Roadside contractors, orchard owners and councils must keep steep banks mown. On such ground a person behind a mower can slip, and a ride-on can roll. They need a remote-controlled tracked lawn mower that one operator can steer from level ground. It must reach sites on a small trailer and pass under low branches. It works in wet grass, mud and dust, often far from mains power, and is hosed down afterwards.

It will be sold through garden-machinery dealers, who stock 24 V chargers and fit spares with ordinary hand tools. Buyers compare prices closely: this is a lower-middle product, so cost matters a good deal.

The maker is a general machinery builder with machining, sheet-metal, welding, painting and assembly shops. Outside suppliers offer castings, forgings, extrusions, plastic and rubber parts, plating, heat treatment and electronics.

If radio contact is lost or someone presses a stop control on the machine, everything must stop and the mower must stay where it is.

| Need | Target or limit |
|---|---|
| Yearly volume | 1,000 |
| Cutting width | 550 mm |
| Cutting height, set by remote control | at least 30 to 160 mm |
| Slope | up to 45°, in any heading |
| Speed on the level | about 3 km/h |
| Blade load in heavy growth | 14 N m |
| Work away from mains | 4 h a day, without waiting to recharge |
| On-board supply | 24 V |
| Width and length | 1,050 mm each at most |
| Height | 750 mm at most |
| Mass | 170 kg at most |
| Blade at rest after a stop | within 5 s |
| Guarding | thrown-object and blade-access tests of ISO 5395, as they apply |

**Design reasoning**

**What a 45° bank asks**

I design for 137 kg. On 45° the weight pulls downhill with 137 × 9.81 × sin 45° = 950 N. Allowing a tenth more for rolling, the tracks must pull 1,045 N. The same bank asks for a low, wide machine and for brakes that hold without power. The mass limit also decides where the energy comes from.

**Petrol for the blade, electricity for the tracks**

An all-battery mower is quiet and simple. But 4 h at an average of 2 kW takes 8 kWh, and lead batteries store about 40 Wh/kg: 200 kg, above the limit for the whole machine. Lithium would fit the mass but not the price.

A petrol engine therefore turns the blade. Driving the tracks from it too would need clutches and a transmission that follows a moving deck. Instead, a belt turns a 1,000 W generator, which charges two 12 V, 20 Ah batteries in series. They feed the track motors and the lift.

The engine gives 4.5 kW at 3,200 rpm, or 13.4 N m. It stands on the deck with the blade on its own shaft. An engine fixed to the body would need a sliding shaft or a moving belt over 170 mm of lift. The price of my choice is lifting about 45 kg and raising the centre of mass.

**Fitting 550 mm between two tracks**

The blade has 6 mm to the deck's sides, and the deck 5 mm to each body wall, which makes the body 584 mm wide. Across a slope the deck can slide 2.5 mm on its play; a gap of 3 mm would leave 0.5 mm, less than welding scatters even in a jig. With 35 mm to each track and tracks 148 mm wide, the total is 584 + 70 + 296 = 950 mm.

Tracks of 198 mm would use the whole width limit. They would cut ground pressure from 7.9 to 5.9 kPa, but add a third more rubber. At 148 mm the pressure is 137 × 9.81 / (2 × 0.576 × 0.148) = 7.9 kPa, less than a walker's foot puts on turf.

The sprocket sits high, 357 mm above ground. At roller height its gear case, 112 mm wide, would stand in the deck's path. Up there, case and motor reach inward over the deck.

**Track drive**

The track's cord runs at 105 mm radius, so each sprocket needs 1,045 × 0.105 / 2 = 55 N m. Each bought 500 W gear motor gives 67 N m rated and 134 N m peak. One track can briefly pull the whole machine, which takes 110 N m. At 75 rpm the speed is 2.97 km/h. A spring brake acts on each drive.

The sprocket should not hang on the gearbox's bearings. Its C45 shaft runs in a 6004 and a 6205, 54.5 mm apart, in a turned aluminium housing. If both track runs carry peak pull, the load is 2 × 134 / 0.105 = 2,550 N, 38.5 mm beyond the outer bearing. Bending there is 98 N m, or 64 MPa in the 25 mm shaft. Four M8 bolts clamp housing, wall and gear case together, and one spigot centres all three.

Three nylon rollers a side run between the track's horns. They are moulded over steel sleeves that hold the bearings; 6,000 a year pays for the mould. The front axle has 30 mm of screw adjustment. There is no suspension, which saves money but costs some grip on rough ground.

**Lifting the deck level**

Vertical guides would collect mud and jam. Four equal 200 mm cranks make a parallelogram, so the deck stays level. A cross bar joins the front pair, and tie rods turn the rear pair.

The worst case is the lowest deck with the nose downhill on 45°, when gravity acts square to the cranks: 45 × 9.81 × 0.2 = 88 N m. The two actuators then have a 58 mm lever, so each needs about 765 N before friction. Each gives 1,500 N. Their screws lock themselves, so the deck stays up without power. A 62 mm stroke at 6 mm/s takes about 10 s.

**Blade and guards**

The blade is hard wear steel with lift wings. Two M6 class 4.8 bolts on a 26 mm radius drive it and shear at about 2 × 5.1 kN × 0.026 m = 265 N m, before friction, to spare the crankshaft when it hits a stump.

The rear deck wall ends 10 mm below the blade. The front wall is shorter, so that grass can enter, and a rubber flap closes the gap. This flap hangs 78 mm free and stands 84 mm from the blade circle, so it cannot fold into the blade.

**A welded body at 1,000 a year**

Press tools for large panels would not pay back at this volume. Walls, beams, box and deck are laser-cut and folded; the hood is also rolled. The walls are 3 mm S355, each with an outward foot welded to the track beam. Gussets and a sloping side tube stop the beam from twisting, and a taller post takes the sprocket's pull. Tubes and angles are sawn from stock.

Hood meshes are perforated on a turret press. Sprockets are sand-cast in ductile iron, because their spoked shape would waste much plate or bar. Shafts, housings and pulleys are turned. Engine, generator, gear motors, tracks, actuators, motor controller, radio and bearings are bought. A small relay board for lift, lamps, ignition and radio cut-off is our own.

**Stopping and wiring**

The stop button opens the contactor for tracks and lift, releases both brakes onto their springs and earths the ignition. A 55° tilt switch lies in the same chain. So does a relay on our board that opens when the radio signal is lost; with the receiver's fail-safe alone, the tracks would depend on the motor controller. The relay closes again only once the operator has switched the ignition off and on at the transmitter, so that a returning signal cannot move the mower. The board's logic and the receiver are fed from between main switch and this relay: they stay awake after a stop, yet a parked mower draws nothing. The lift and ignition relays lie behind the contactor, so that stop button and tilt switch cut them too.

Motor cables enter the rear box through grommets. Lamp and actuator leads follow the top rails. Generator, ignition and throttle cables hang in loops that reach the lowest deck position.

**Building and servicing it**

Each side is welded first, then joined by box and cross tubes and painted. Rollers, drives and tracks follow. The finished deck, with engine and cranks, rises into the body from below until its pivot studs stop in slotted pads; four M10 bolts hold the studs, and the actuators are then pinned in. Panel, batteries, cover and hood go on last. Ten M6 bolts free the hood, and six free the rear cover. Spanners, hexagon keys and circlip pliers do for bolted spares; pressed bearings have to be sold fitted in their rollers and drive housings.

**Check against the brief**

- **Volume:** the processes suit 1,000 a year. Product cost is not costed; that has to be done before release, with the stronger engine.
- **Cutting width:** met, 550 mm.
- **Cutting height:** met, 20 to 190 mm at the blade. With the skirt below 45 mm the flaps fold on the ground.
- **Slope:** missed in one heading. With the deck raised I estimate the centre of mass 313 mm up and 203 mm ahead of the rear rollers. It tips at atan(203/313) = 33° with the nose uphill, at about 52° across and at 50° with the nose downhill. Nose downhill on 45°, a sudden stop can tip it forward; when it backs down nose uphill, one can tip it over well below 33°. Until the rollers are moved, trials on banks must run across them. The tilt switch acts only once the mower is going over. The rear rollers must move back by more than 313 − 203 = 110 mm, which costs track and turning effort. How much more, and what the front needs, has to be worked out for a sudden stop in both headings. Grip, brake holding and engine lubrication at 45° are to be tested. The present engine has no rating for that angle; the stronger one must have it, in any heading.
- **Speed:** met, 2.97 km/h.
- **Blade load:** missed while charging. The engine peaks at 14 N m, but full charging takes 1,000 W / 314 rad/s = 3.2 N m of it, or 3.2 / 0.75 = 4.3 N m if belt, generator and regulator lose a quarter. An engine with more than 14 + 4.3 = 18.3 N m at 3,000 rpm must replace it, at a higher price and mass; its room between cranks and cross bar is to be checked.
- **Working time:** to be tested. Both motors at rated load draw 49 A against 36 A generated, so long climbs drain the batteries. The average draw over a day on banks has to be worked out; if the batteries can't cover what exceeds 36 A for 4 h, the generator must grow, and the engine's torque with it. The tank, under 1.5 litres, needs refilling during the day.
- **Supply:** met, 24 V, with a 10 A socket for the dealers' chargers.
- **Size:** met, 950 mm wide, about 910 mm long over lamps and stop button, and 611 mm high with the throttle lever upright, or 651 mm with the transmitter parked on the tank and the deck raised. Moved rollers and the stronger engine must keep within the 140 mm of length and 99 mm of height that are left.
- **Mass:** to be checked once the stronger engine is chosen. The model has 137 kg; the first build may come nearer 150 kg, which asks 60 N m per sprocket. That leaves 20 kg for engine and longer tracks, but at the full 170 kg each sprocket would need 68 N m, just over its motor's rating: above 167 kg the gear motors must be stronger.
- **Stop and hold:** to be tested on a bank. Stop button, tilt switch and loss of radio each cut everything and drop the brakes, which is the sudden stop that can tip the mower. How soon the relay board notices a lost signal belongs to the test. The motors' order states no brake torque yet: at 170 kg each brake must hold 170 × 9.81 × sin 45° × 0.105 / 2 = 62 N m at the sprocket, and more to stop the mower.
- **Blade stop:** missed. There is no blade brake, so it coasts for some seconds, and nothing keeps that within 5 s. This is the cheap choice, but it has to change. The stronger engine must have a spring-applied brake that drops in whenever the ignition is earthed; engines of that torque seldom come with one, so it may have to be added. Its torque has to be worked out from all that turns with the new crankshaft.
- **Guarding:** to be tested.
- **Mud, dust and hosing:** not shown. Vents in both walls and louvres in the rear cover can let a jet into the rear box, where the relay board is bare. These openings need baffles and the board a coating, then a hose test.

**Open points, not yet in the model below**

- Roller positions, blade brake, track brake torque and protection from hosing: each holds up release.
- Stronger engine: holds it up too, and comes first, since the tipping sums need its mass and the brake must suit it.

design.py (build123d, millimetres) builds the pieces and their assembly, and ends with product, the parts list, where each made piece names the folder of its shop programs. Its other words: bodies: what moves as one, the first standing still; joins: how the copies of a body hold; joints: a tree, each at 0 in the pose drawn; loops: pins that close a linkage; couples: gears, screws, belts and cables; cables: drawn only; order: each copy with the way it comes from, and how far; show: about six seconds of the product at work; yearly: how many are made in a year; spec: the ratings, loads, sizes and flows of such a product; drives: what moves each axis; tools: tool points with their payload. Part 1 of 4:

FILE: design.py
"""Remote-controlled tracked slope mower, 550 mm cut. +x is its left side, -y is forward."""

import math

from build123d import *


SIDES = (1, -1)  # left, right
MESH_T, SKIN_T, BOX_T, WALL_T, BEAM_T, PLATE_T, THICK_T = 0.91, 1.52, 1.9, 3.04, 3.42, 4.76, 7.94  # stock gauges
SKIN_R, WALL_R = 2, 4  # inside bend radii
EDGE_BREAK = 0.3  # brushed onto the cut edges of walls, hood, meshes, rear cover and clamp strips before coating; left undrawn
CLEAR = {3: 3.4, 4: 4.5, 5: 5.5, 6: 6.6, 8: 9, 10: 11}
PITCH = {3: 0.5, 4: 0.7, 5: 0.8, 6: 1, 8: 1.25, 10: 1.5}
TAP_RUN_OUT, AXLE_HOLE, PIN_HOLE = 5, 10.3, 8.3
KEYWAYS = {17: (5, 2.3), 20: (6, 2.8), 25: (8, 3.3)}  # DIN 6885, by bore: width, and depth in the hub

# Body; places are (y, z)
BODY_X, TOP_Z = 292, 560
INNER_X = BODY_X - WALL_T
NOSE_FOOT, NOSE_TOP, HOOD_END = (-440, 285), (-431, 421), (-64, TOP_Z)
HOOD_R, HOOD_ARC, HOOD_LIP, PANEL_X = 690, 30, 14, INNER_X - 0.8
RIB_W, RIB_T, RIB_FOOT, HOOD_BOLT_IN = 24, 6.35, 4, 16
HOOD_BOLT_RUNS, NOSE_BOLT_RUNS = (38, 186, 338), (22, 112)  # along the hood from its end, up the nose from its foot
REST_D, REST_L, REST_RUN, REST_SUNK = 12.7, 7, 70, 4  # pegs on the walls that carry the unbolted hood
BOX_Y, BOX_Z, BOX_LIP, BOX_FLANGE = 270, 290, 26, 46  # floor and lips
DRAIN_X, DRAIN_YS, DRAIN_D = 278, (284, 395), 6  # in the corners of the box's floor
COVER_TOP_Y, REAR_Y, REAR_Z, COVER_LIP = 330, 410, 458, 18
COVER_BOLT_XS, COVER_BOLT_Y, COVER_BOLT_Z = (-238, 0, 238), 296, 306
LEDGE_W, LEDGE_LAP, SEAL_W, SEAL_T = 14, 6, 10, 3  # under both ends of the cover
TUBE, TUBE_WALL, TUBE_R, TUBE_VENT = 31.75, 1.6, 3, 5
RAIL_YS = (-62, 268)
CROSS_TUBES = ((-387, 312), (360, BOX_Z - TUBE / 2))
SILL_Z, LEG_Y, FOOT_YS, FOOT_X = 262, -245, (-325, 186), 378
GUSSET_YS, GUSSET_W, GUSSET_H = (-209, 10), 72, 165
POST_Y, POST_H, POST_KNEE = 175, 264, (28, 210)  # takes the track's pull from the sprocket down to the beam
SIDE_TUBE, SIDE_TUBE_ENDS = 25.4, ((GUSSET_YS[0] + PLATE_T / 2, 165), (376, 277))  # takes the beam's twist to the rear cross tube
SPARE_HOLE, VENT, SOCKET = (-366, 282), (327, 438), (318, 523)
VENT_RS, VENT_SLOTS = (14, 39), 12
FRONT_WINDOW = [(-398, 354, 4), (-134, 322, 8), (-134, 446, 4), (-165, 456, 50), (-180, 503, 5), (-290, 466, 400), (-395, 402, 14)]
MIDDLE_WINDOW = [(-92, 520, 6), (-92, 486, 8), (-20, 462, 40), (30, 462, 16), (30, 520, 6)]
REAR_WINDOW = [(80, 520, 5), (80, 490, 12), (120, 462, 30), (214, 462, 10), (218, 520, 6)]
TIE_YS = (-48, 90)

# Hood windows: runs from the hood's end, and outlines (x, toward the end)
SLOT_RUNS, SLOT_X, EYE_RUN, EYE_X, BROW_RUN = (75, 126, 178), 159, 272, 172, 334
SLOT = [(-49, -18, 6), (49, -18, 6), (49, 18, 6), (-49, 18, 6)]
SLANT_SLOT = [(-54, -18, 3), (50, -18, 6), (50, 18, 6), (-36, 18, 6)]
MIDDLE_SLOT = [(-79, -18, 5), (79, -18, 5), (97, 18, 5), (-97, 18, 5)]
EYE = [(-47, -41, 6), (18, -41, 8), (49, 2, 25), (40, 41, 10), (-47, 41, 6)]
BROW_W, BROW_H = 246, 46
MESH_HOLE, MESH_PITCH = 4, 6
SLOT_MESH, MIDDLE_MESH, EYE_MESH, BROW_MESH = (114, 47), (200, 47), (108, 94), (258, 58)
BROW_MESH_CUT = (80, 40)
LAMP_X, LAMP_RUN, LAMP_W, LAMP_H, LAMP_D, LAMP_BOLT_X, LAMP_SOCKET = 153, 66, 134, 74, 24, 40, 10

# Running gear
TRACK_X, TRACK_W, TRACK_T, TRACK_CORD, TRACK_LINKS, LUG_H, HORN_H, TRACK_BAND = 401, 148, 12, 7, 32, 12, 18, (30, 3)
LUG = [(20, -9), (27, -9), (35, -4), (53, -4), (61, -11), (70, -11), (70, -3), (64, -3), (56, 4), (56, 15), (48, 15), (44, 5), (33, 5), (26, -1), (20, -1)]
ROLLER_R, ROLLER_W, ROLLER_HUB_W, ROLLER_WALL, ROLLER_LIP, ROLLER_RIBS = 70, 28, 36, 3.2, 12, 18
SLEEVE_D, SLEEVE_THROAT, SLEEVE_GROOVE = 50.8, 42, (49.2, 6)  # the steel bearing seat in each roller
AXLE_Z = LUG_H + TRACK_T + ROLLER_R
ROLLER_YS = FRONT_Y, MIDDLE_Y, BACK_Y = -338, -62, 238
SPROCKET, SPROCKET_R, TEETH, TOOTH_H, SPROCKET_W, SPOKES = (114, 357), 98, 11, 11, 12, 5
SPROCKET_HUB_D, SPROCKET_HUB_W, CAST_DRAFT = 52, 36, 2
BEAM_W, BEAM_TOP, BEAM_LOW, BEAM_YS, BEAM_NOTCH = 88, 138, 60, (-374, 266), 60
BEAM_SPARE_YS = (-139, 47, 172)
AXLE_L, AXLE_D, AXLE_COLLAR, AXLE_TAP = BEAM_W - 2 * BEAM_T - 1, 20, 25, 22  # 1 of play for folding and powder; the bolts spring the cheeks in
TENSION_TRAVEL, TENSION_LUG_Y, TENSION_OFF, TENSION_ROD = (-10, 20), -222, 17, 130
TENSION_ANGLE, TENSION_NOSE = (28.575, 38.1), 14
B6004, B6204, B6205 = (20, 42, 12, 27), (20, 47, 14, 28.6), (25, 52, 15, 33.6)  # ISO 15: bore, outside, width, inner ring
TIGHT, SLIDING = 0.012, 0.02  # on the diameter: k5 shafts and N7 housings, and the H7 seat of a floating ring

# Track drive; lengths run outward from the wall's outer face
MOTOR, MOTOR_R, MOTOR_XS = (186, 482), 66, (113, 119, 195, 207)
MOTOR_OFF = math.dist(MOTOR, SPROCKET)
MOTOR_ANGLE = math.degrees(math.atan2(MOTOR[1] - SPROCKET[1], MOTOR[0] - SPROCKET[0]))
CASE_R, CASE_W, DRIVE_BOLT_R = 52, 52, 43
HOUSING_D, HOUSING_L, FLANGE_D, FLANGE_T, SPIGOT_D, SPIGOT_L, HOUSING_THROAT = 64, 85, 106, 10, 50, 6, 37
INNER_SEAT, OUTER_SEAT, HOUSING_RELIEF, BEARING_FLOAT = 10, 63, 44, 1
HUB_SEAT = TRACK_X - BODY_X - SPROCKET_HUB_W / 2
SHAFT_ENDS, SHAFT_TAP = (-47, HUB_SEAT + SPROCKET_HUB_W - 1), 24
SHAFT_STEP, SHAFT_COLLAR, COLLAR_START = 25.5, 31.5, 28  # abutments of the 6004 and the 6205
SHAFT_KEYS = ((-27, 6, 6, 32, 3.5, 20), (108, 8, 7, 25, 4, 25))  # DIN 6885: middle, width, height, length, depth, shaft
SPACER_D, SPACER_L = 31.75, HUB_SEAT - OUTER_SEAT - B6205[2]

# Deck
DECK_Z, DECK_H, DECK_YS, DECK_X, DECK_END_X, DECK_FLARE = 195, 95, (-394, 295), 284, 268, 92
DECK_FLANGES = (62, DECK_H)  # front, rear: the rear wall ends below the blade, and neither flap's free edge can reach it
DECK_LOW, DECK_HIGH = 10, 180  # of the skirt's edge; below 45 the rubber flaps fold back on the ground
FLAP_T, FLAP_H, FLAPS, STRIP_H, FLAP_DROP, FLAP_BOLT_DROP = 3, 136, 6, 36, 4, 27
FLAP_BOLT_XS = [96 * (k - 2.5) for k in range(6)]
BLADE_Y, BLADE_D, BLADE_W, BLADE_RISE, BLADE_BOLT_R, BLADE_EDGE, BLADE_BEVEL = -35, 550, 60, 10, 26, 110, 25
WING_W, WING_L, WING_IN, WING_ANGLE, WING_R = 92, 34, 8, 25, 12  # lift wings behind the edges
ENGINE_Z, ENGINE_PLATE, ENGINE_BOLT_R, CRANK_D, CRANK_L = DECK_Z + PLATE_T, 260, 101.5, 25, 80
ENGINE_BOLTS = [(ENGINE_BOLT_R * math.cos(math.radians(a)), ENGINE_BOLT_R * math.sin(math.radians(a))) for a in (90, 210, 330)]
TANK_Z, FUEL_CAP, TRANSMITTER, TRANSMITTER_TURN, STICK_ZS = 215, (-55, 180), (52, 148), 22, (42, 114)
BELT_W, BELT_H, BELT_CORD, BELT_DROP = 13, 8, 3.3, 23  # ISO 4184 section A
ENGINE_PULLEY, GENERATOR_PULLEY, PULLEY_W, PULLEY_GROOVE, BELT_SPAN = 125, 75, 22, 12, 211.4
GROOVE_ANGLES = {ENGINE_PULLEY: 38, GENERATOR_PULLEY: 34}  # ISO 4183, by pitch diameter: the belt's vee closes as it bends
GENERATOR_Y, GENERATOR_SHAFT, GENERATOR_BOLT_R, GENERATOR_SLIDE = BLADE_Y + BELT_SPAN, 17, 40, (-20, 25)  # in to fit the belt, out to take it up
GUARD_X, GUARD_FOOT_X, GUARD_BOLT_X, GUARD_BOLT_Y, GUARD_H, GUARD_L, BELT_GUARD_H = 72, 102, 88, 30, 126, 136, 53
PULLEY_Z = DECK_Z - BELT_DROP
BLADE_Z = DECK_Z - DECK_H + BLADE_RISE
HUB_D, HUB_FLANGE_D, HUB_FLANGE_T = 42, 72, 12
HUB_L = PULLEY_Z - PULLEY_W / 2 - BLADE_Z - PLATE_T

# Lift
PIVOT_YS, PIVOT_Z, ARM, DECK_PIN_H = (-325, -20), 300, 200, 55
ARM_ANGLE = math.degrees(math.asin((DECK_Z + DECK_PIN_H - PIVOT_Z) / ARM))
TIE_LEVER, TIE_ANGLE, EYE_LEVER, EYE_ANGLE, BAR_LEVER = 90, 85, 70, 75, 121
PAD_T, PAD_LOW, PAD_SLOT, FRONT_PAD, REAR_PAD = 6.35, 22, 16.5, (-31, 55, 32), (-66, 50, 50)  # doublers: front, rear and top edge from the pivot
LIFT_X = INNER_X - PAD_T
CRANK_X, CRANK_HUB_D, CRANK_HUB_XS = 216, 28.575, (208, 272)
STUD_D, STUD_AF, STUD_TAP, STUD_SPIGOT = 15.95, 34.925, 20, 6
STUD_PLAY, LUG_PLAY = (1, 2), 1.5  # end play for the welding's scatter: at circlip and hexagon, and at each deck lug
STUD_HEX = LIFT_X - CRANK_HUB_XS[1] - 1 - STUD_PLAY[1]
STUD_GROOVE = LIFT_X - CRANK_HUB_XS[0] + 2 + STUD_PLAY[0]  # past the bush's flange and a shim
STUD_L = STUD_GROOVE + 4
ACTUATOR_X, ACTUATOR_PIN, FORK_GAP, BAR_D, BAR_WALL = 254, (-66, 311), 21, 22.225, 2
BAR_X = ACTUATOR_X + FORK_GAP / 2 + PLATE_T + 4
BRACKET_ANGLE, BRACKET_NOSE, BRACKET_H, BRACKET_WEB_L = (44.45, 31.75), 9, 24, 72
LUG_GAP_XS = (CRANK_X - THICK_T / 2 - 1 - LUG_PLAY, CRANK_X + THICK_T / 2 + LUG_PLAY)
DECK_PIN_L, ROD_PIN_L, ANCHOR_PIN_L, ANCHOR_SPACER_L = 32, 40, 60, 18
BALL_W, TIE_WASHER_T, TIE_ROD_L = 14, 2, 250
TIE_X = CRANK_X - THICK_T / 2 - TIE_WASHER_T - BALL_W / 2
THROTTLE, THROTTLE_BOLTS, THROTTLE_ANGLE = (35, 535), ((44, 514), (62, 514)), 112

# Electrics; places are (x, z)
BATTERY, BATTERY_XS, BATTERY_Y, BATTERY_POLE = (181, 77, 170), (-168, 15), 317, (75, 24, 8)  # poles toward the cover, where a socket reaches them
BATTERY_Z, BATTERY_PLAY, TRAY_H, BATTERY_BAR, BATTERY_ROD = BOX_Z + 2 * BOX_T, 2, 16, (26, 12), 195  # the play, all round each case, is filled with foam
BAR_BOLT_XS = [x + way * (BATTERY[0] / 2 + BATTERY_PLAY + 3) for x, way in zip(BATTERY_XS, (-1, 1))]
PANEL_Y = BOX_Y + BOX_T + 10
PANEL_OUTLINE = [(114, 318, 4), (244, 318, 4), (244, 548, 4), (-236, 548, 4), (-236, 488, 4), (114, 488, 4)]
PANEL_STUDS = ((179, 421), (232, 536), (-50, 518), (-225, 518))
CONTROLLER, CONTACTOR, BREAKER, BLOCK, FUSE, TILT = (179, 365), (160, 458), (222, 474), (152, 520), (153, 491), (143, 422)
BOARD, RECEIVER, REGULATOR = (34, 518), (-95, 518), (-172, 518)
UNIT_HOLES = {CONTROLLER: [(x, z) for x in (-55, 55) for z in (-36, 36)], CONTACTOR: [(-30, 0), (30, 0)], BREAKER: [(0, -45), (0, 45)],
              BLOCK: [(-33, 0), (33, 0)], FUSE: [(-30, 0), (30, 0)], RECEIVER: [(-26, 0), (26, 0)], REGULATOR: [(-36, 0), (36, 0)], TILT: [(-21, 0), (21, 0)]}
BOARD_SIZE, BOARD_T, STANDOFF = (136, 58), 1.6, 8
BOARD_HOLES = [(x, z) for x in (-64, 0, 64) for z in (-25, 25)]
PLUGS = {"supply": (-53, -21), "left lift": (-36, -21), "right lift": (-22, -21), "left lamp": (-9, -21), "right lamp": (10, -21), "ignition": (27, -21), "switches": (46, -21), "radio": (60, 2)}
TERMINALS = {CONTROLLER: (42, [(x, 34) for x in (-36, -12, 12, 36)] + [(0, -30), (-24, -30)]), CONTACTOR: (44, [(-13, 10), (13, 10), (-13, -13), (13, -13)]),
             BREAKER: (58, [(x, z) for z in (-28, 28) for x in (-9, 9)]), BLOCK: (28, [(x, z) for z in (-8, 8) for x in (-18, -6, 6, 18)]), TILT: (24, [(-8, 0), (8, 0)]),
             RECEIVER: (15, [(-12, 0), (12, 0), (0, 9)]), REGULATOR: (20, [(-20, -20), (-6, -20), (20, -20)]), FUSE: (16, [(-17, 0), (17, 0)])}  # the case's height, and places on it
TERMINAL_H = 7
GROMMETS, GROMMET_D = ((264, 510), (-264, 510), (-264, 477)), 25
GROMMET_WAYS = ((0, -4, 9), (-3.5, 5, 5), (3.5, 5, 5))  # place and diameter of each cable
STOP, SWITCHES, METER = (0, 415), ((-70, 415), (-105, 415)), (-175, 415)
LOUVRE, LOUVRE_FIELD, LOUVRE_GRID = (60, 10, 5), (180, 380), (70, 14, 2, 7)
AERIAL_RUN, AERIAL_STUD = 75, (12, 14)  # up the cover's slope; thread and length
FAN, FAN_T, FAN_PITCH = 80, 25, 71.5
FAN_STUDS = [(VENT[0] + y * FAN_PITCH / 2, VENT[1] + z * FAN_PITCH / 2) for y in SIDES for z in SIDES]

UP, DOWN = (Align.CENTER, Align.CENTER, Align.MIN), (Align.CENTER, Align.CENTER, Align.MAX)


# ---------------------------------------------------------------- geometry


def polar(origin, length, angle):
    return origin[0] + length * math.cos(math.radians(angle)), origin[1] + length * math.sin(math.radians(angle))


def heading(a, b):
    return math.degrees(math.atan2(b[1] - a[1], b[0] - a[0]))


def beside(points, gap, closed=False):
    """The line that runs gap to the left of the given one."""
    out = []
    for k, point in enumerate(points):
        before = heading(points[k - 1], point) if k or closed else heading(point, points[1])
        after = heading(point, points[(k + 1) % len(points)]) if k < len(points) - 1 or closed else before
        half = ((after - before + 180) % 360 - 180) / 2
        radius = [point[2] - math.copysign(1, half) * gap] if len(point) > 2 else []
        out.append((*polar(point, gap / math.cos(math.radians(half)), before + half + 90), *radius))
    return out


def corner(before, point, after):
    """Where a corner's rounding starts, its middle and its end; a sharp corner three times."""
    if len(point) < 3:
        return point, point, point
    way = heading(before, point)
    half = ((heading(point, after) - way + 180) % 360 - 180) / 2
    back, bulge = point[2] * abs(math.tan(math.radians(half))), point[2] * (1 / math.cos(math.radians(half)) - 1)
    return polar(point, -back, way), polar(point, math.copysign(bulge, half), way + half + 90), polar(point, back, way + 2 * half)


def outline(points, plane=Plane.XY):
    """A face through corners (u, v) or (u, v, radius)."""
    corners = [corner(points[k - 1], p, points[(k + 1) % len(points)]) for k, p in enumerate(points)]
    with BuildSketch(plane) as face:
        with BuildLine():
            for k, (start, middle, end) in enumerate(corners):
                Line(corners[k - 1][2], start)
                if start != end:
                    ThreePointArc(start, middle, end)
        make_face()
    return face.sketch


def folded(points, t, plane):
    """The section of a bent sheet, which lies to the left of the points."""
    return outline(points + beside(points, t)[::-1], plane)


def section(points):
    """Half the section of a round piece, as (radius, z)."""
    return outline(points, Plane.XZ)


def wrap(wheels):
    """For wheels (centre, radius) in anticlockwise order: the outward angle of each straight run round them."""
    return [heading(a, b) - math.degrees(math.acos((r - s) / math.dist(a, b))) for (a, r), (b, s) in zip(wheels, wheels[1:] + wheels[:1])]


def hull(wheels, plane=Plane.XY):
    """The face that a taut band round the wheels encloses."""
    angles = wrap(wheels)
    with BuildSketch(plane) as face:
        with BuildLine():
            for k, (centre, r) in enumerate(wheels):
                on, off, (ahead, s) = angles[k - 1], angles[k], wheels[(k + 1) % len(wheels)]
                CenterArc(centre, r, on, (off - on) % 360)
                Line(polar(centre, r, off), polar(ahead, s, off))
        make_face()
    return face.sketch


def across(side, x, y, z, angle=0):
    """A place on one side, with z pointing outward and x turned up from rearward by angle."""
    return Plane((side * x, y, z), (0, *polar((0, 0), 1, angle)), (side, 0, 0)).location


def inward(side, x, y, z, angle=0):
    return across(side, x, y, z, angle) * Rot(180, 0, 0)


def rearward(x, y, z):
    return Plane((x, y, z), (-1, 0, 0), (0, 1, 0)).location


def forward(x, y, z):
    return Plane((x, y, z), (1, 0, 0), (0, -1, 0)).location


def downward(x, y, z):
    return Location((x, y, z), (180, 0, 0))


HOOD_RISE = heading(NOSE_TOP, HOOD_END)
HOOD_LEG = math.dist(NOSE_TOP, HOOD_END) / 2 / math.cos(math.radians(HOOD_ARC / 2))
HOOD_APEX = polar(NOSE_TOP, HOOD_LEG, HOOD_RISE + HOOD_ARC / 2)
HOOD_FLAT = HOOD_LEG - HOOD_R * math.tan(math.radians(HOOD_ARC / 2))
HOOD_CENTRE = polar(polar(HOOD_END, -HOOD_FLAT, HOOD_RISE - HOOD_ARC / 2), HOOD_R, HOOD_RISE - HOOD_ARC / 2 - 90)
HOOD_LINE = [HOOD_END, (*HOOD_APEX, HOOD_R), (*NOSE_TOP, SKIN_R + SKIN_T), NOSE_FOOT]
NOSE_ANGLE = heading(NOSE_FOOT, NOSE_TOP)
COVER_ANGLE = heading((REAR_Y, REAR_Z), (COVER_TOP_Y, TOP_Z))
ON_COVER = Plane((0, *polar((REAR_Y, REAR_Z), AERIAL_RUN, COVER_ANGLE)), (1, 0, 0), (0, *polar((0, 0), 1, COVER_ANGLE - 90))).location
SIDE_TUBE_L, SIDE_TUBE_ANGLE, DRAIN_RUN = math.dist(*SIDE_TUBE_ENDS), heading(*SIDE_TUBE_ENDS), 20


def on_hood(run, x=0, depth=0):
    """The plane that touches the hood run from its end, sunk by depth; its y points to the end."""
    angle = HOOD_RISE - HOOD_ARC / 2 + 90 + math.degrees((run - HOOD_FLAT) / HOOD_R)
    return Plane((x, *polar(HOOD_CENTRE, HOOD_R - depth, angle)), (1, 0, 0), (0, *polar((0, 0), 1, angle)))


def on_nose(run, x=0, depth=0):
    return Plane((x, *polar(polar(NOSE_FOOT, run, NOSE_ANGLE), -depth, NOSE_ANGLE + 90)), (1, 0, 0), (0, *polar((0, 0), 1, NOSE_ANGLE + 90)))


def under_hood(run, x, mesh):
    """The place of a flat mesh whose long edges touch the hood from below."""
    return on_hood(run, x, HOOD_R - math.sqrt((HOOD_R - SKIN_T) ** 2 - (mesh[1] / 2) ** 2) + MESH_T).location


HOOD_BOLTS = [tuple(p.origin)[1:] for p in [on_hood(run, 0, HOOD_BOLT_IN) for run in HOOD_BOLT_RUNS] + [on_nose(run, 0, HOOD_BOLT_IN) for run in NOSE_BOLT_RUNS]]
HOOD_RESTS = [tuple(p.origin)[1:] for p in (on_hood(REST_RUN, 0, SKIN_T + RIB_W + REST_D / 2 - REST_SUNK), on_nose(RIB_FOOT + REST_SUNK - REST_D / 2, 0, SKIN_T + RIB_W / 2))]
DRIVE_BOLTS = [polar(SPROCKET, DRIVE_BOLT_R, MOTOR_ANGLE + 90 * k) for k in range(4)]
PIVOTS = [(y, PIVOT_Z) for y in PIVOT_YS]
DECK_PINS = [polar(p, ARM, ARM_ANGLE) for p in PIVOTS]
TIE_PINS = [polar(p, TIE_LEVER, TIE_ANGLE) for p in PIVOTS]
ROD_PIN, BAR = polar(PIVOTS[0], EYE_LEVER, EYE_ANGLE), polar(PIVOTS[0], BAR_LEVER, TIE_ANGLE)
ACTUATOR_L, ACTUATOR_ANGLE = math.dist(ACTUATOR_PIN, ROD_PIN), heading(ACTUATOR_PIN, ROD_PIN)
SWING = [math.degrees(math.asin((low + DECK_H + DECK_PIN_H - PIVOT_Z) / ARM)) - ARM_ANGLE for low in (DECK_LOW, DECK_HIGH)]
STROKE = [math.dist(ACTUATOR_PIN, polar(PIVOTS[0], EYE_LEVER, EYE_ANGLE + a)) - ACTUATOR_L for a in SWING]


def track_wheels(out):
    return [(SPROCKET, SPROCKET_R + out), ((FRONT_Y, AXLE_Z), ROLLER_R + out), ((BACK_Y, AXLE_Z), ROLLER_R + out)]


TRACK_RUNS = wrap(track_wheels(0))
TOOTH_ANGLE = TRACK_RUNS[-1] + (TRACK_RUNS[0] - TRACK_RUNS[-1]) % 360 / 2


def track_places(phase):
    """One place a pitch on the track's inner face, z outward; at phase 0 they meet the sprocket's teeth."""
    wheels, legs = track_wheels(TRACK_CORD), []
    for k, (centre, r) in enumerate(wheels):
        on, off, (ahead, s) = TRACK_RUNS[k - 1], TRACK_RUNS[k], wheels[(k + 1) % 3]
        legs += [(r * math.radians((off - on) % 360), centre, r, on, True), (math.dist(polar(centre, r, off), polar(ahead, s, off)), centre, r, off, False)]
    total, places = sum(leg[0] for leg in legs), []
    for k in range(TRACK_LINKS):
        run = (legs[0][0] / 2 + (k + phase) * total / TRACK_LINKS) % total
        for length, centre, r, angle, curved in legs:
            if run < length:
                break
            run -= length
        angle += math.degrees(run / r) if curved else 0
        spot = polar(polar(centre, r - TRACK_CORD, angle), 0 if curved else run, angle + 90)
        places.append(Plane((0, *spot), (1, 0, 0), (0, *polar((0, 0), 1, angle))).location)
    return places


# ---------------------------------------------------------------- welded body


def make_wall(side):
    bend_z = BEAM_TOP + WALL_T + WALL_R
    front, rear = FOOT_YS
    with BuildPart() as wall:
        extrude(outline([*HOOD_LINE[:3], (*polar(NOSE_FOOT, SILL_Z - NOSE_FOOT[1], NOSE_ANGLE), 16), (LEG_Y, SILL_Z, 42), (LEG_Y, bend_z + 10, 60), (front, bend_z + 10, 3), (front, bend_z),
                         (rear, bend_z), (rear, 175, 20), (310, 248, 20), (380, 248, 12), (REAR_Y, BOX_Z, 12), (REAR_Y, REAR_Z, 4), (COVER_TOP_Y, TOP_Z, 4)], Plane.YZ), -WALL_T, dir=(1, 0, 0))
        foot = [(-WALL_T, bend_z + 1), (-WALL_T, BEAM_TOP, WALL_R + WALL_T), (FOOT_X - BODY_X, BEAM_TOP)]
        extrude(folded(foot, WALL_T, Plane.XZ.offset(-front)), rear - front, dir=(0, 1, 0))
        extrude(outline([(14, front), (FOOT_X - BODY_X, front), (FOOT_X - BODY_X, front + 62)], Plane.XY.offset(BEAM_TOP)), WALL_T, dir=(0, 0, 1), mode=Mode.SUBTRACT)
        for window in (FRONT_WINDOW, MIDDLE_WINDOW, REAR_WINDOW):
            extrude(outline(window, Plane.YZ), WALL_T, both=True, mode=Mode.SUBTRACT)
        petal = hull([((VENT_RS[0] + 1.6, 0), 1.6), ((VENT_RS[1] - 4.5, 0), 4.5)])
        holes = [(HOOD_BOLTS, CLEAR[6]), (PIVOTS, CLEAR[10]), (DRIVE_BOLTS, CLEAR[8]), ([SPROCKET], SPIGOT_D + 0.3), ([ACTUATOR_PIN], PIN_HOLE), ([SPARE_HOLE], 13), ([VENT], 10)]
        if side > 0:
            holes += [(THROTTLE_BOLTS, CLEAR[6]), ([SOCKET], 20.3)]
        with BuildSketch(Plane.YZ):
            for spots, d in holes:
                with Locations(*spots):
                    Circle(d / 2)
            with Locations(VENT), PolarLocations(0, VENT_SLOTS):
                add(petal)
        extrude(amount=-WALL_T, mode=Mode.SUBTRACT)
        if side < 0:
            mirror(about=Plane.YZ, mode=Mode.REPLACE)
    return wall.part


def make_left_wall():
    return make_wall(1)


def make_right_wall():
    return make_wall(-1)


def make_tube(length, size=TUBE):
    with BuildPart() as tube:
        with BuildSketch(Plane.YZ):
            RectangleRounded(size, size, TUBE_R)
            RectangleRounded(size - 2 * TUBE_WALL, size - 2 * TUBE_WALL, TUBE_R - TUBE_WALL, mode=Mode.SUBTRACT)
        extrude(amount=length / 2, both=True)
    return tube.part


def make_top_rail():
    return make_tube(RAIL_YS[1] - RAIL_YS[0])


def make_cross_tube():
    with BuildPart() as tube:
        add(make_tube(2 * INNER_X))
        Cylinder(TUBE_VENT / 2, TUBE, align=DOWN, mode=Mode.SUBTRACT)  # vent and drain
    return tube.part


def make_side_tube():
    with BuildPart() as tube:
        add(make_tube(2 * SIDE_TUBE_L, SIDE_TUBE))
        split(bisect_by=Plane.YZ.rotated((0, SIDE_TUBE_ANGLE, 0)))  # mitred against the front gusset
        with Locations((DRAIN_RUN, 0, 0)):
            Cylinder(TUBE_VENT / 2, SIDE_TUBE, align=DOWN, mode=Mode.SUBTRACT)
    return tube.part


def make_box():
    top, bend, rear = TOP_Z - SKIN_T, SKIN_R + BOX_T, REAR_Y - SKIN_T
    with BuildPart() as box:
        extrude(folded([(BOX_Y + BOX_FLANGE, top), (BOX_Y, top, bend), (BOX_Y, BOX_Z, bend), (rear, BOX_Z, bend), (rear, BOX_Z + BOX_LIP)], BOX_T, Plane.YZ), INNER_X, both=True)
        with Locations(*[Pos(x, COVER_BOLT_Y, top) for x in COVER_BOLT_XS], *[rearward(x, rear, COVER_BOLT_Z) for x in COVER_BOLT_XS]):
            Hole(8.75 / 2, BOX_T)  # for M6 self-clinching nuts
        with Locations(*[forward(x, BOX_Y, z) for x, z in GROMMETS]):
            Hole(GROMMET_D / 2, BOX_T)
        with Locations(*[downward(x, BATTERY_Y, BOX_Z) for x in BAR_BOLT_XS]):
            Hole(CLEAR[6] / 2, BOX_T)
        with Locations(*[downward(side * DRAIN_X, y, BOX_Z) for side in SIDES for y in DRAIN_YS]):
            Hole(DRAIN_D / 2, BOX_T)
    return box.part


def make_plain_cover():
    """The rear cover without its louvres."""
    bend, lip = SKIN_R + SKIN_T, BOX_Y - SKIN_T
    with BuildPart() as cover:
        extrude(folded([(REAR_Y, BOX_Z + 4), (REAR_Y, REAR_Z, bend), (COVER_TOP_Y, TOP_Z, bend), (lip, TOP_Z, bend), (lip, TOP_Z - COVER_LIP)], SKIN_T, Plane.YZ), PANEL_X, both=True)
        with Locations(*[(x, COVER_BOLT_Y, TOP_Z) for x in COVER_BOLT_XS]):
            Hole(CLEAR[6] / 2, SKIN_T)
        with BuildSketch(Plane.XZ.offset(-REAR_Y)):  # controls
            with Locations(*[(x, COVER_BOLT_Z) for x in COVER_BOLT_XS]):
                Circle(CLEAR[6] / 2)
            with Locations(STOP):
                Circle(22.3 / 2)  # IEC 60947-5-1 panel hole
            with Locations(*SWITCHES):
                Rectangle(19.2, 12.9)
            with Locations(METER):
                Rectangle(45.5, 26.5)
        extrude(amount=SKIN_T, mode=Mode.SUBTRACT)
        with Locations(ON_COVER):
            Hole((AERIAL_STUD[0] + 0.5) / 2, SKIN_T)
    return cover.part


LOUVRES = [(LOUVRE_FIELD[0] + place.position.X, LOUVRE_FIELD[1] + place.position.Y) for place in GridLocations(*LOUVRE_GRID)]


def make_rear_cover():
    length, width, height = LOUVRE
    with BuildPart() as louvre:  # open downward, so that it sheds rain
        extrude(outline([(-width / 2, 0), (width / 2, 0), (-width / 2, height)], Plane.YZ), length / 2, both=True)
        extrude(outline([(-length / 2, 0), (length / 2, 0), (0, length / 2)], Plane.XZ), width, both=True, mode=Mode.INTERSECT)
    with BuildPart() as cover:
        add(make_plain_cover())
        with Locations(*[rearward(x, REAR_Y, z) for x, z in LOUVRES]):
            add(louvre.part)
        with Locations(*[rearward(x, REAR_Y - SKIN_T, z) for x, z in LOUVRES]):
            add(louvre.part, mode=Mode.SUBTRACT)
    return cover.part


def ledge_line(lap):
    """The ledge's outer face, from the box's lip to its flange and lap under each."""
    depth = SKIN_T + BOX_T
    bend = depth + SKIN_R + BOX_T
    return beside([(REAR_Y, BOX_Z + BOX_LIP - lap), (REAR_Y, REAR_Z, bend), (COVER_TOP_Y, TOP_Z, bend), (BOX_Y + BOX_FLANGE - lap, TOP_Z)], depth)


def make_cover_ledge():
    with BuildPart() as ledge:
        extrude(folded(ledge_line(LEDGE_LAP), BOX_T, Plane.YZ), LEDGE_W / 2, both=True)
    return ledge.part


def make_cover_seal():  # at its free thickness; the cover squeezes it by a third
    with BuildPart() as seal:
        extrude(folded(ledge_line(0), -SEAL_T, Plane.YZ), SEAL_W / 2, both=True)
    return seal.part


def make_hood_rest():
    with BuildPart() as rest:
        Cylinder(REST_D / 2, REST_L, align=UP)
    return rest.part


def make_pad(front, rear, top, holes=()):
    """A doubler on the wall, drawn about a lift pivot. The stud's spigot rises into its flared slot and stops in line with the bolt hole."""
    slot, flare = PAD_SLOT / 2, 6
    with BuildPart() as pad:
        with BuildSketch(Plane.YZ):
            add(outline([(front, -PAD_LOW, 4), (-slot - flare, -PAD_LOW), (-slot, flare - PAD_LOW), (-slot, 0), (slot, 0), (slot, flare - PAD_LOW), (slot + flare, -PAD_LOW),
                         (rear, -PAD_LOW, 4), (rear, top, 10), (front, top, 10)]))
            Circle(slot, mode=Mode.SUBTRACT)
        extrude(amount=PAD_T / 2, both=True)
        for spot in holes:
            with Locations(across(1, 0, *spot)):
                Hole(PIN_HOLE / 2)
    return pad.part


def make_front_pad():
    return make_pad(*FRONT_PAD)


def make_rear_pad():  # also carries the actuator's anchor
    return make_pad(*REAR_PAD, [(ACTUATOR_PIN[0] - PIVOT_YS[1], ACTUATOR_PIN[1] - PIVOT_Z)])


def make_beam():
    half, bend, (front, rear) = BEAM_W / 2, WALL_R + BEAM_T, BEAM_YS
    with BuildPart() as beam:
        extrude(folded([(half, BEAM_LOW), (half, BEAM_TOP, bend), (-half, BEAM_TOP, bend), (-half, BEAM_LOW)], BEAM_T, Plane.XZ.offset(-front)), rear - front, dir=(0, 1, 0))
        fillet(beam.edges().filter_by(Axis.X).group_by(Axis.Z)[0], 26)
        with BuildSketch(Plane.XY.offset(BEAM_TOP)):
            with Locations((0, FRONT_Y), (0, BACK_Y)):
                RectangleRounded(BEAM_NOTCH, 2 * ROLLER_R + 18, 10)
            with Locations((0, MIDDLE_Y)):
                RectangleRounded(ROLLER_W + 12, 2 * ROLLER_R - 8, 10)
        extrude(amount=-BEAM_T, mode=Mode.SUBTRACT)
        with BuildSketch(Plane.YZ):
            with Locations(*[(y, AXLE_Z) for y in (MIDDLE_Y, BACK_Y, *BEAM_SPARE_YS)]):
                Circle(AXLE_HOLE / 2)
            with Locations((FRONT_Y + sum(TENSION_TRAVEL) / 2, AXLE_Z)):
                SlotCenterToCenter(TENSION_TRAVEL[1] - TENSION_TRAVEL[0], AXLE_HOLE)
        extrude(amount=half, both=True, mode=Mode.SUBTRACT)
    return beam.part


def make_gusset(height=GUSSET_H, knee=(), astride=None):
    """With astride, the y at which it stands, it is notched for the side tube."""
    with BuildPart() as gusset:
        extrude(outline([(8, 0), (GUSSET_W, 0), (GUSSET_W, 8, 4), *knee, (9, height, 4), (0, height), (0, 8)]), PLATE_T / 2, both=True)
        if astride is not None:
            (y, z), slope = SIDE_TUBE_ENDS[0], math.radians(SIDE_TUBE_ANGLE)
            with Locations((0, z + (astride - y) * math.tan(slope) - BEAM_TOP - WALL_T)):
                Box(2 * SIDE_TUBE, SIDE_TUBE / math.cos(slope) + PLATE_T * math.tan(slope) + 0.5, PLATE_T, mode=Mode.SUBTRACT)
    return gusset.part


def make_front_gusset():
    return make_gusset()


def make_middle_gusset():
    return make_gusset(astride=GUSSET_YS[1])


def make_sprocket_post():
    return make_gusset(POST_H, [(*POST_KNEE, 40)], POST_Y)


def make_tension_lug():
    with BuildPart() as lug:
        extrude(outline([(0, -20), (TENSION_OFF + 13, -15, 6), (TENSION_OFF + 13, 15, 6), (0, 20)]), THICK_T / 2, both=True)
        with Locations((TENSION_OFF, 0)):
            Hole(CLEAR[10] / 2)
    return lug.part


def make_angle(legs, height):
    with BuildPart() as angle:
        extrude(outline([(0, 0), (legs[0], 0), (legs[0], PLATE_T), (PLATE_T, PLATE_T), (PLATE_T, legs[1]), (0, legs[1])]), height / 2, both=True)
    return angle.part


TENSION_HOLE, TENSION_H = TENSION_ANGLE[1] - TENSION_NOSE, 28
BRACKET_HOLE = BRACKET_ANGLE[1] - BRACKET_NOSE
BRACKET_X = LIFT_X - BRACKET_ANGLE[0]


def make_tensioner():
    with BuildPart() as tensioner:
        add(make_angle(TENSION_ANGLE, TENSION_H))
        with Locations(inward(1, 0, TENSION_HOLE, 0)):
            Hole(AXLE_HOLE / 2, PLATE_T)
        with Locations(forward(TENSION_OFF, 0, 0)):
            Hole(5, PLATE_T)  # tapped M10; the lock nut behind it takes the thrust
    return tensioner.part


def make_actuator_bracket():
    with BuildPart() as bracket:
        add(make_angle(BRACKET_ANGLE, BRACKET_H))
        with Locations(inward(1, 0, BRACKET_HOLE, 0)):
            Hole(PIN_HOLE / 2, PLATE_T)
    return bracket.part


def make_bracket_web():  # lies on the actuator bracket and spreads its thrust along the pad
    with BuildPart() as web:
        extrude(outline([(0, 0), (BRACKET_ANGLE[0], 0), (BRACKET_ANGLE[0], 12, 4), (8, BRACKET_WEB_L, 4), (0, BRACKET_WEB_L)]), PLATE_T / 2, both=True)
    return web.part


# ---------------------------------------------------------------- hood


def make_hood():
    lip = [(HOOD_END[0], TOP_Z - HOOD_LIP), (*HOOD_END, SKIN_R + SKIN_T)]
    windows = [(SLOT_RUNS[2], 0, MIDDLE_SLOT)]
    for side in SIDES:
        for run, x, shape in ((SLOT_RUNS[0], SLOT_X, SLOT), (SLOT_RUNS[1], SLOT_X, SLOT), (SLOT_RUNS[2], SLOT_X, SLANT_SLOT), (EYE_RUN, EYE_X, EYE)):
            windows.append((run, side * x, [(side * u, v, r) for u, v, r in shape]))
    with BuildPart() as hood:
        extrude(folded(lip + HOOD_LINE[1:], SKIN_T, Plane.YZ), PANEL_X, both=True)
        for run, x, shape in windows:
            extrude(outline(shape, on_hood(run, x)), 6, both=True, mode=Mode.SUBTRACT)
        with BuildSketch(on_hood(BROW_RUN)) as brow:
            with BuildLine():
                ThreePointArc((-BROW_W / 2 - 4, -BROW_H / 2), (0, BROW_H / 2), (BROW_W / 2 + 4, -BROW_H / 2))
                Line((-BROW_W / 2 - 4, -BROW_H / 2), (BROW_W / 2 + 4, -BROW_H / 2))
            make_face()
            fillet(brow.vertices(), 2)
        extrude(amount=6, both=True, mode=Mode.SUBTRACT)
        with BuildSketch(*[on_nose(LAMP_RUN, side * LAMP_X) for side in SIDES]):
            Circle(6)  # for the lamp's socket
            with GridLocations(2 * LAMP_BOLT_X, 0, 2, 1):
                Circle(CLEAR[5] / 2)
        extrude(amount=-SKIN_T, mode=Mode.SUBTRACT)
    return hood.part


def make_hood_rib():
    line = [polar(HOOD_END, -8, HOOD_RISE - HOOD_ARC / 2), HOOD_LINE[1], NOSE_TOP, polar(NOSE_FOOT, RIB_FOOT, NOSE_ANGLE)]
    outer, inner = beside(line, SKIN_T), beside(line, SKIN_T + RIB_W)
    with BuildPart() as rib:
        extrude(outline([*outer[:2], (*outer[2], 6), outer[3], (*inner[3], 3), (*inner[2], 6), inner[1], inner[0]], Plane.YZ), RIB_T / 2, both=True)
        with Locations(*[across(1, 0, *spot) for spot in HOOD_BOLTS]):
            Hole(3)  # tapped M6
        with Locations(*[across(1, 0, *spot) for spot in HOOD_RESTS]):
            Hole(REST_D / 2 + 0.2)  # notches that sit on the rests
    return rib.part


def mesh_corners(size, cut=(0, 0)):
    x, y = size[0] / 2, size[1] / 2
    return [(-x, -y), (x, -y), (x, y - cut[1]), (x - cut[0], y), (cut[0] - x, y), (-x, y - cut[1])] if cut[0] else [(-x, -y), (x, -y), (x, y), (-x, y)]


def mesh_rows(size, cut=(0, 0)):
    """The staggered rows of holes, each as (y, count), inside a plain rim."""
    rim, step = MESH_HOLE / 2 + 2, round(MESH_PITCH * math.sqrt(3) / 2, 1)
    count, rows = int((size[1] - 2 * rim) / step) + 1, []
    for k in range(count):
        y = (k - (count - 1) / 2) * step
        half = size[0] / 2 - rim - (max(0, y + rim - size[1] / 2 + cut[1]) * cut[0] / cut[1] if cut[0] else 0)
        holes = int(2 * half / MESH_PITCH) + 1
        rows.append((y, holes - (holes + k) % 2))
    return rows


def make_mesh(size, cut=(0, 0)):
    holes = [Wire.make_circle(MESH_HOLE / 2, Plane(((k - (count - 1) / 2) * MESH_PITCH, y, 0))) for y, count in mesh_rows(size, cut) for k in range(count)]
    pierced = Face(Wire.make_polygon(mesh_corners(size, cut)), holes)
    with BuildPart() as mesh:
        extrude(pierced, MESH_T, dir=(0, 0, 1), clean=False)
    return mesh.part


def make_slot_mesh():
    return make_mesh(SLOT_MESH)


def make_middle_mesh():
    return make_mesh(MIDDLE_MESH)


def make_eye_mesh():
    return make_mesh(EYE_MESH)


def make_brow_mesh():
    return make_mesh(BROW_MESH, BROW_MESH_CUT)


# ---------------------------------------------------------------- running gear

ROLLER_WEB, ROLLER_EDGE, MOULD_DRAFT = (7, 10.2), 0.5, 1
SLEEVE_L = ROLLER_LIP + 2 * B6204[2]


def make_roller_sleeve():  # knurled outside; the nylon keys into knurl and groove
    r, seat, end, lip, (root, width) = SLEEVE_D / 2, (B6204[1] - TIGHT) / 2, SLEEVE_L / 2, ROLLER_LIP / 2, SLEEVE_GROOVE
    half = [(SLEEVE_THROAT / 2, lip), (seat, lip), (seat, end - 0.5), (seat + 0.5, end), (r, end), (r, width / 2), (root / 2, width / 2)]
    with BuildPart() as sleeve:
        revolve(section(half + [(x, -z) for x, z in half[::-1]]))
    return sleeve.part


def make_roller():
    """Moulded over its sleeve."""
    w, h, edge, (root, width) = ROLLER_W / 2, ROLLER_HUB_W / 2, ROLLER_EDGE, SLEEVE_GROOVE
    hub, rim, (low, high) = SLEEVE_D / 2 + ROLLER_WALL, ROLLER_R - ROLLER_WALL, ROLLER_WEB
    tread = ROLLER_R - w * math.tan(math.radians(MOULD_DRAFT))
    bore = [(SLEEVE_D / 2, h), (SLEEVE_D / 2, width / 2), (root / 2, width / 2)]
    with BuildPart() as roller:
        revolve(section([(ROLLER_R, 0), (tread, w - edge), (tread - edge, w), (rim + 0.2, w), (rim, high, 1), (hub + 0.2, high, 1), (hub, h), *bore, *[(r, -z) for r, z in bore[::-1]],
                         (hub - 0.4, -h), (hub, low, 1), (rim, low, 1), (rim + 0.4, -w), (tread - edge, -w), (tread, edge - w)]))
        with BuildSketch(Plane.XY.offset(low + 1)):  # ribs
            with PolarLocations((hub + rim) / 2, ROLLER_RIBS):
                Rectangle(rim - hub + 3, 2.2)
        extrude(amount=-(low + w - 1), taper=MOULD_DRAFT)
    return roller.part


CLIP_20, CLIP_16, CLIP_52 = (19, 1.3), (15.2, 1.1), (55, 2.15)  # DIN 471 and 472 grooves
AXLE_GROOVE = ROLLER_LIP / 2 + B6204[2]


def tapped_m10(end, depth):
    """The half section of a blind M10 hole, from its mouth at end to the drill's point; it runs to -z if depth is positive."""
    core, way = (10 - PITCH[10]) / 2, math.copysign(1, depth)
    floor = end - depth - way * TAP_RUN_OUT
    return [(5, end), (5, end - depth), (core, end - depth), (core, floor), (0, floor - way * 0.6 * core)]


def make_roller_axle(stock=0):
    """stock is left on the bearing seats for grinding."""
    r, seat, end, g = AXLE_D / 2 - 0.05, (AXLE_D + TIGHT) / 2 + stock, AXLE_L / 2, AXLE_GROOVE
    with BuildPart() as axle:
        revolve(section([(0, 0), (AXLE_COLLAR / 2, 0), (AXLE_COLLAR / 2, ROLLER_LIP / 2), (seat, ROLLER_LIP / 2), (seat, g), (CLIP_20[0] / 2, g), (CLIP_20[0] / 2, g + CLIP_20[1]),
                         (r, g + CLIP_20[1]), (r, end - 1), (r - 1, end), *tapped_m10(end, AXLE_TAP)]))
        mirror(about=Plane.XY)
    return axle.part


def keyway(bore):
    """A hub's bore with its keyway toward +x."""
    width, depth = KEYWAYS[bore]
    with BuildSketch() as hole:
        Circle(bore / 2)
        Rectangle(bore / 2 + depth, width, align=(Align.MIN, Align.CENTER))
    return hole.sketch


def make_sprocket_blank(stock=0):
    rim, spoke = SPROCKET_R - 15, 15
    with BuildPart() as blank:
        with BuildSketch() as wheel:
            Circle(SPROCKET_R)
            with PolarLocations(0, TEETH):
                add(outline([(SPROCKET_R - 4, -13), (SPROCKET_R + TOOTH_H, -6, 4), (SPROCKET_R + TOOTH_H, 6, 4), (SPROCKET_R - 4, 13)]))
            with BuildSketch(mode=Mode.SUBTRACT) as windows:
                Circle(rim)
                Circle(SPROCKET_HUB_D / 2 + 6, mode=Mode.SUBTRACT)
                with PolarLocations(rim / 2, SPOKES):
                    Rectangle(rim + 2, spoke, mode=Mode.SUBTRACT)
                fillet(windows.vertices(), 7)
        face = wheel.sketch.face()
        extrude(Face(face.outer_wire()), SPROCKET_W / 2, dir=(0, 0, 1), taper=CAST_DRAFT)
        for wire in face.inner_wires():
            extrude(Face(wire).moved(Pos(0, 0, SPROCKET_W / 2)), SPROCKET_W / 2, dir=(0, 0, -1), taper=CAST_DRAFT, mode=Mode.SUBTRACT)
        h = SPROCKET_HUB_W / 2 + stock
        revolve(section([(0, 0), (SPROCKET_HUB_D / 2 + 4, 0), (SPROCKET_HUB_D / 2 + 4, SPROCKET_W / 2), (SPROCKET_HUB_D / 2, SPROCKET_W / 2, 3), (SPROCKET_HUB_D / 2 - (h - SPROCKET_W / 2) * math.tan(math.radians(CAST_DRAFT)), h), (0, h)]))
        mirror(about=Plane.XY)
    return blank.part


def make_sprocket():
    with BuildPart() as sprocket:
        add(make_sprocket_blank())
        extrude(keyway(B6205[0]), SPROCKET_HUB_W, both=True, mode=Mode.SUBTRACT)
        with Locations(Pos(0, 0, SPROCKET_HUB_W / 2), downward(0, 0, -SPROCKET_HUB_W / 2)):
            Cone(B6205[0] / 2, B6205[0] / 2 + 0.5, 0.5, align=DOWN, mode=Mode.SUBTRACT)
    return sprocket.part


def make_bearing_housing():
    """The 6205 is pressed in and located; the 6004 passes through the relief and floats in its seat."""
    small, large, clip = (B6004[1] + SLIDING) / 2, (B6205[1] - TIGHT) / 2, OUTER_SEAT + B6205[2]
    relief, mouth, floor = HOUSING_RELIEF / 2, INNER_SEAT + B6004[2] + BEARING_FLOAT, INNER_SEAT - BEARING_FLOAT
    with BuildPart() as housing:
        revolve(section([(HOUSING_THROAT / 2, -SPIGOT_L), (SPIGOT_D / 2 - 0.5, -SPIGOT_L), (SPIGOT_D / 2, 0.5 - SPIGOT_L), (SPIGOT_D / 2, 0), (FLANGE_D / 2, 0), (FLANGE_D / 2, FLANGE_T - 0.5), (FLANGE_D / 2 - 0.5, FLANGE_T),
                         (HOUSING_D / 2, FLANGE_T, 1.5), (HOUSING_D / 2, HOUSING_L - 1), (HOUSING_D / 2 - 1, HOUSING_L), (large + 1, HOUSING_L), (large, HOUSING_L - 1), (large, clip + CLIP_52[1]),
                         (CLIP_52[0] / 2, clip + CLIP_52[1]), (CLIP_52[0] / 2, clip), (large, clip), (large, OUTER_SEAT), (relief + 0.5, OUTER_SEAT), (relief, OUTER_SEAT - 0.5),
                         (relief, mouth + 3), (small, mouth), (small, floor), (HOUSING_THROAT / 2, floor)]))
        with PolarLocations(DRIVE_BOLT_R, 4):
            Hole(CLEAR[8] / 2)
    return housing.part


def make_sprocket_shaft(stock=0):
    """stock is left on the bearing seats for grinding."""
    (start, end), small, large, step, collar = SHAFT_ENDS, B6004[0] / 2, B6205[0] / 2, SHAFT_STEP / 2, SHAFT_COLLAR / 2
    shoulder, seat_end, over = INNER_SEAT + B6004[2], OUTER_SEAT + B6205[2], TIGHT / 2 + stock
    with BuildPart() as shaft:
        revolve(section([(0, start), (small - 1.02, start), (small - 0.02, start + 1), (small - 0.02, INNER_SEAT - 1), (small + over, INNER_SEAT), (small + over, shoulder), (step, shoulder), (step, COLLAR_START),
                         (collar, COLLAR_START), (collar, OUTER_SEAT), (large + over, OUTER_SEAT), (large + over, seat_end), (large - 0.02, seat_end + 1), (large - 0.02, end - 1), (large - 1.02, end),
                         *tapped_m10(end, SHAFT_TAP)]))
        for middle, width, _, length, depth, d in SHAFT_KEYS:
            with BuildSketch(Plane((d / 2 - depth, 0, middle), (0, 0, 1), (1, 0, 0))):
                SlotOverall(length, width)
            extrude(amount=depth, mode=Mode.SUBTRACT)
    return shaft.part


def make_ring(bore, outside, length):
    with BuildPart() as ring:
        Cylinder(outside / 2, length, align=UP)
        Hole(bore / 2)
    return ring.part


def make_sprocket_spacer():
    return make_ring(B6205[0] + 0.2, SPACER_D, SPACER_L)


def make_sprocket_washer():
    return make_ring(10.5, 36, PLATE_T)


# ---------------------------------------------------------------- deck

DECK_MIDDLE, DECK_HALF = sum(DECK_YS) / 2, (DECK_YS[1] - DECK_YS[0]) / 2
SKIRT_LINE = [(DECK_END_X, -DECK_HALF), (DECK_X, DECK_FLARE - DECK_HALF, WALL_R + WALL_T), (DECK_X, DECK_HALF - DECK_FLARE, WALL_R + WALL_T), (DECK_END_X, DECK_HALF)]
GUARD_BOLTS = [(x * GUARD_BOLT_X, GENERATOR_Y + y * GUARD_BOLT_Y) for x in SIDES for y in SIDES]
DECK_HOLE_D, GENERATOR_HOLE = 60, (86, 76)
SLIDE_L, SLIDE_MIDDLE = GENERATOR_SLIDE[1] - GENERATOR_SLIDE[0], sum(GENERATOR_SLIDE) / 2

def make_deck_top():
    (front, rear), bend = DECK_YS, WALL_R + WALL_T
    inside = [(x, y + DECK_MIDDLE, *r) for x, y, *r in beside(SKIRT_LINE, WALL_T)]
    end_x = inside[0][0] + (inside[1][0] - inside[0][0]) * (front + bend - inside[0][1]) / (inside[1][1] - inside[0][1])
    half = [(end_x, front + bend), inside[1], inside[2], (end_x, rear - bend)]
    with BuildPart() as top:
        extrude(folded([(rear, -DECK_FLANGES[1]), (rear, 0, bend), (front, 0, bend), (front, -DECK_FLANGES[0])], WALL_T, Plane.YZ), DECK_END_X - WALL_T - 0.2, both=True)
        extrude(outline(half + [(-x, *rest) for x, *rest in half[::-1]]), WALL_T, dir=(0, 0, -1))
        with BuildSketch():
            with Locations((0, BLADE_Y)):
                Circle(DECK_HOLE_D / 2)
                with Locations(*ENGINE_BOLTS):
                    Circle(CLEAR[8] / 2)
            with Locations((0, GENERATOR_Y + SLIDE_MIDDLE)):
                RectangleRounded(GENERATOR_HOLE[0], GENERATOR_HOLE[1] + SLIDE_L, 18)
            with Locations(*GUARD_BOLTS):
                Circle(CLEAR[8] / 2)
        extrude(amount=-WALL_T, mode=Mode.SUBTRACT)
        with Locations(*[face(x, y, -FLAP_BOLT_DROP) for face, y in ((forward, front), (rearward, rear)) for x in FLAP_BOLT_XS]):
            Hole(CLEAR[8] / 2, WALL_T)
    return top.part


def make_deck_skirt():
    with BuildPart() as skirt:
        extrude(folded(SKIRT_LINE, WALL_T, Plane.XY), DECK_H, dir=(0, 0, -1))
    return skirt.part


def make_engine_plate():
    with BuildPart() as plate:
        with BuildSketch():
            RectangleRounded(ENGINE_PLATE + 100, ENGINE_PLATE - 10, 40)
            Circle(DECK_HOLE_D / 2, mode=Mode.SUBTRACT)
            with Locations(*ENGINE_BOLTS):
                Circle(CLEAR[8] / 2, mode=Mode.SUBTRACT)
        extrude(amount=PLATE_T)
    return plate.part


def make_deck_lug():
    with BuildPart() as lug:
        extrude(outline([(-34, -DECK_PIN_H), (34, -DECK_PIN_H), (11, 15, 12), (-11, 15, 12)], Plane.YZ), PLATE_T / 2, both=True)
        with Locations(across(1, 0, 0, 0)):
            Hole(12.25 / 2)
    return lug.part


FLAP_TOP, FLAP_SLIT, FLAP_SLIT_L = FLAP_BOLT_DROP - FLAP_DROP, 3, FLAP_H - STRIP_H - 6
FLAP_SLIT_XS = [2 * DECK_END_X * (k / FLAPS - 0.5) for k in range(1, FLAPS)]


def make_flap():
    with BuildPart() as flap:
        with BuildSketch():
            with Locations((0, FLAP_TOP - FLAP_H / 2)):
                RectangleRounded(2 * DECK_END_X, FLAP_H, 2)
            with Locations(*[(x, FLAP_TOP - FLAP_H) for x in FLAP_SLIT_XS]):
                SlotOverall(2 * FLAP_SLIT_L, FLAP_SLIT, rotation=90, mode=Mode.SUBTRACT)
            with Locations(*[(x, 0) for x in FLAP_BOLT_XS]):
                Circle(CLEAR[8] / 2, mode=Mode.SUBTRACT)
        extrude(amount=FLAP_T)
    return flap.part


def make_clamp_strip():
    with BuildPart() as strip:
        with BuildSketch():
            with Locations((0, FLAP_TOP + 1 - (STRIP_H + 2) / 2)):
                RectangleRounded(2 * DECK_END_X, STRIP_H + 2, 3)
            with Locations(*[(x, 0) for x in FLAP_BOLT_XS]):
                Circle(CLEAR[8] / 2, mode=Mode.SUBTRACT)
        extrude(amount=WALL_T)
    return strip.part


def make_generator_plate():
    with BuildPart() as plate:
        with BuildSketch():
            RectangleRounded(2 * GUARD_FOOT_X, GUARD_L - 4, 8)
            Circle(36.3 / 2, mode=Mode.SUBTRACT)
            with PolarLocations(GENERATOR_BOLT_R, 4, 45):
                Circle(CLEAR[6] / 2, mode=Mode.SUBTRACT)
            with Locations((0, -SLIDE_MIDDLE)), GridLocations(2 * GUARD_BOLT_X, 2 * GUARD_BOLT_Y, 2, 2):
                SlotCenterToCenter(SLIDE_L, CLEAR[8], rotation=90, mode=Mode.SUBTRACT)
        extrude(amount=PLATE_T)
    return plate.part


def hat(height, start):
    """The section of a guard that stands on two feet."""
    return folded([(-GUARD_FOOT_X, 0), (SKIN_T - GUARD_X, 0, SKIN_R + SKIN_T), (SKIN_T - GUARD_X, height - SKIN_T, SKIN_R), (GUARD_X - SKIN_T, height - SKIN_T, SKIN_R),
                   (GUARD_X - SKIN_T, 0, SKIN_R + SKIN_T), (GUARD_FOOT_X, 0)], SKIN_T, Plane.XZ.offset(-start))


def make_generator_guard():
    with BuildPart() as guard:
        extrude(hat(GUARD_H, -GUARD_L / 2), GUARD_L, dir=(0, 1, 0))
        with GridLocations(2 * GUARD_BOLT_X, 2 * GUARD_BOLT_Y, 2, 2):
            Hole(CLEAR[8] / 2)
        with BuildSketch(Plane.YZ):
            with Locations((0, GUARD_H / 2)), GridLocations(16, 0, 7, 1):
                SlotOverall(70, 7, rotation=90)
        extrude(amount=GUARD_X, both=True, mode=Mode.SUBTRACT)
    return guard.part


def make_belt_guard():  # a closed pan, drawn feet down
    start, end = -ENGINE_PULLEY / 2 - 12, BELT_SPAN + GENERATOR_SLIDE[1] + GENERATOR_PULLEY / 2 + 9
    floor, inside, gap = BELT_GUARD_H - SKIN_T, GUARD_X - SKIN_T, 0.5
    relief = floor - SKIN_R - SKIN_T
    with BuildPart() as guard:
        extrude(hat(BELT_GUARD_H, start - SKIN_T), end - start + 2 * SKIN_T, dir=(0, 1, 0))
        with Locations((0, start, relief), (0, end, relief)):  # corner reliefs
            Box(2 * GUARD_X, 2 * SKIN_R, BELT_GUARD_H, align=UP, mode=Mode.SUBTRACT)
        extrude(folded([(start, gap), (start, floor, SKIN_R), (end, floor, SKIN_R), (end, gap)], SKIN_T, Plane.YZ), inside - SKIN_R, both=True)
        with Locations((0, start - SKIN_T / 2, gap), (0, end + SKIN_T / 2, gap)):  # the end walls reach out to the sides
            Box(2 * (inside - gap), SKIN_T, relief - gap, align=UP)
        with Locations(*ENGINE_BOLTS[1:], *[(x, y - BLADE_Y) for x, y in GUARD_BOLTS]):
            Hole(CLEAR[8] / 2)
        Hole(HUB_D / 2 + 3)
    return guard.part


def make_pulley(pitch_d, bore):
    """ISO 4183 groove for an A belt."""
    r, w, root = pitch_d / 2 + BELT_CORD, PULLEY_W / 2, BELT_W / 2 - PULLEY_GROOVE * math.tan(math.radians(GROOVE_ANGLES[pitch_d] / 2))
    half = [(r - PULLEY_GROOVE, root), (r, BELT_W / 2), (r, w - 0.5), (r - 0.5, w), (bore / 2 + 0.5, w), (bore / 2, w - 0.5)]
    with BuildPart() as pulley:
        revolve(section(half + [(x, -z) for x, z in half[::-1]]))
        extrude(keyway(bore), w, both=True, mode=Mode.SUBTRACT)
    return pulley.part


def make_engine_pulley():
    return make_pulley(ENGINE_PULLEY, CRANK_D)


def make_generator_pulley():
    return make_pulley(GENERATOR_PULLEY, GENERATOR_SHAFT)


def make_pulley_washer():
    return make_ring(8.5, 28, PLATE_T)
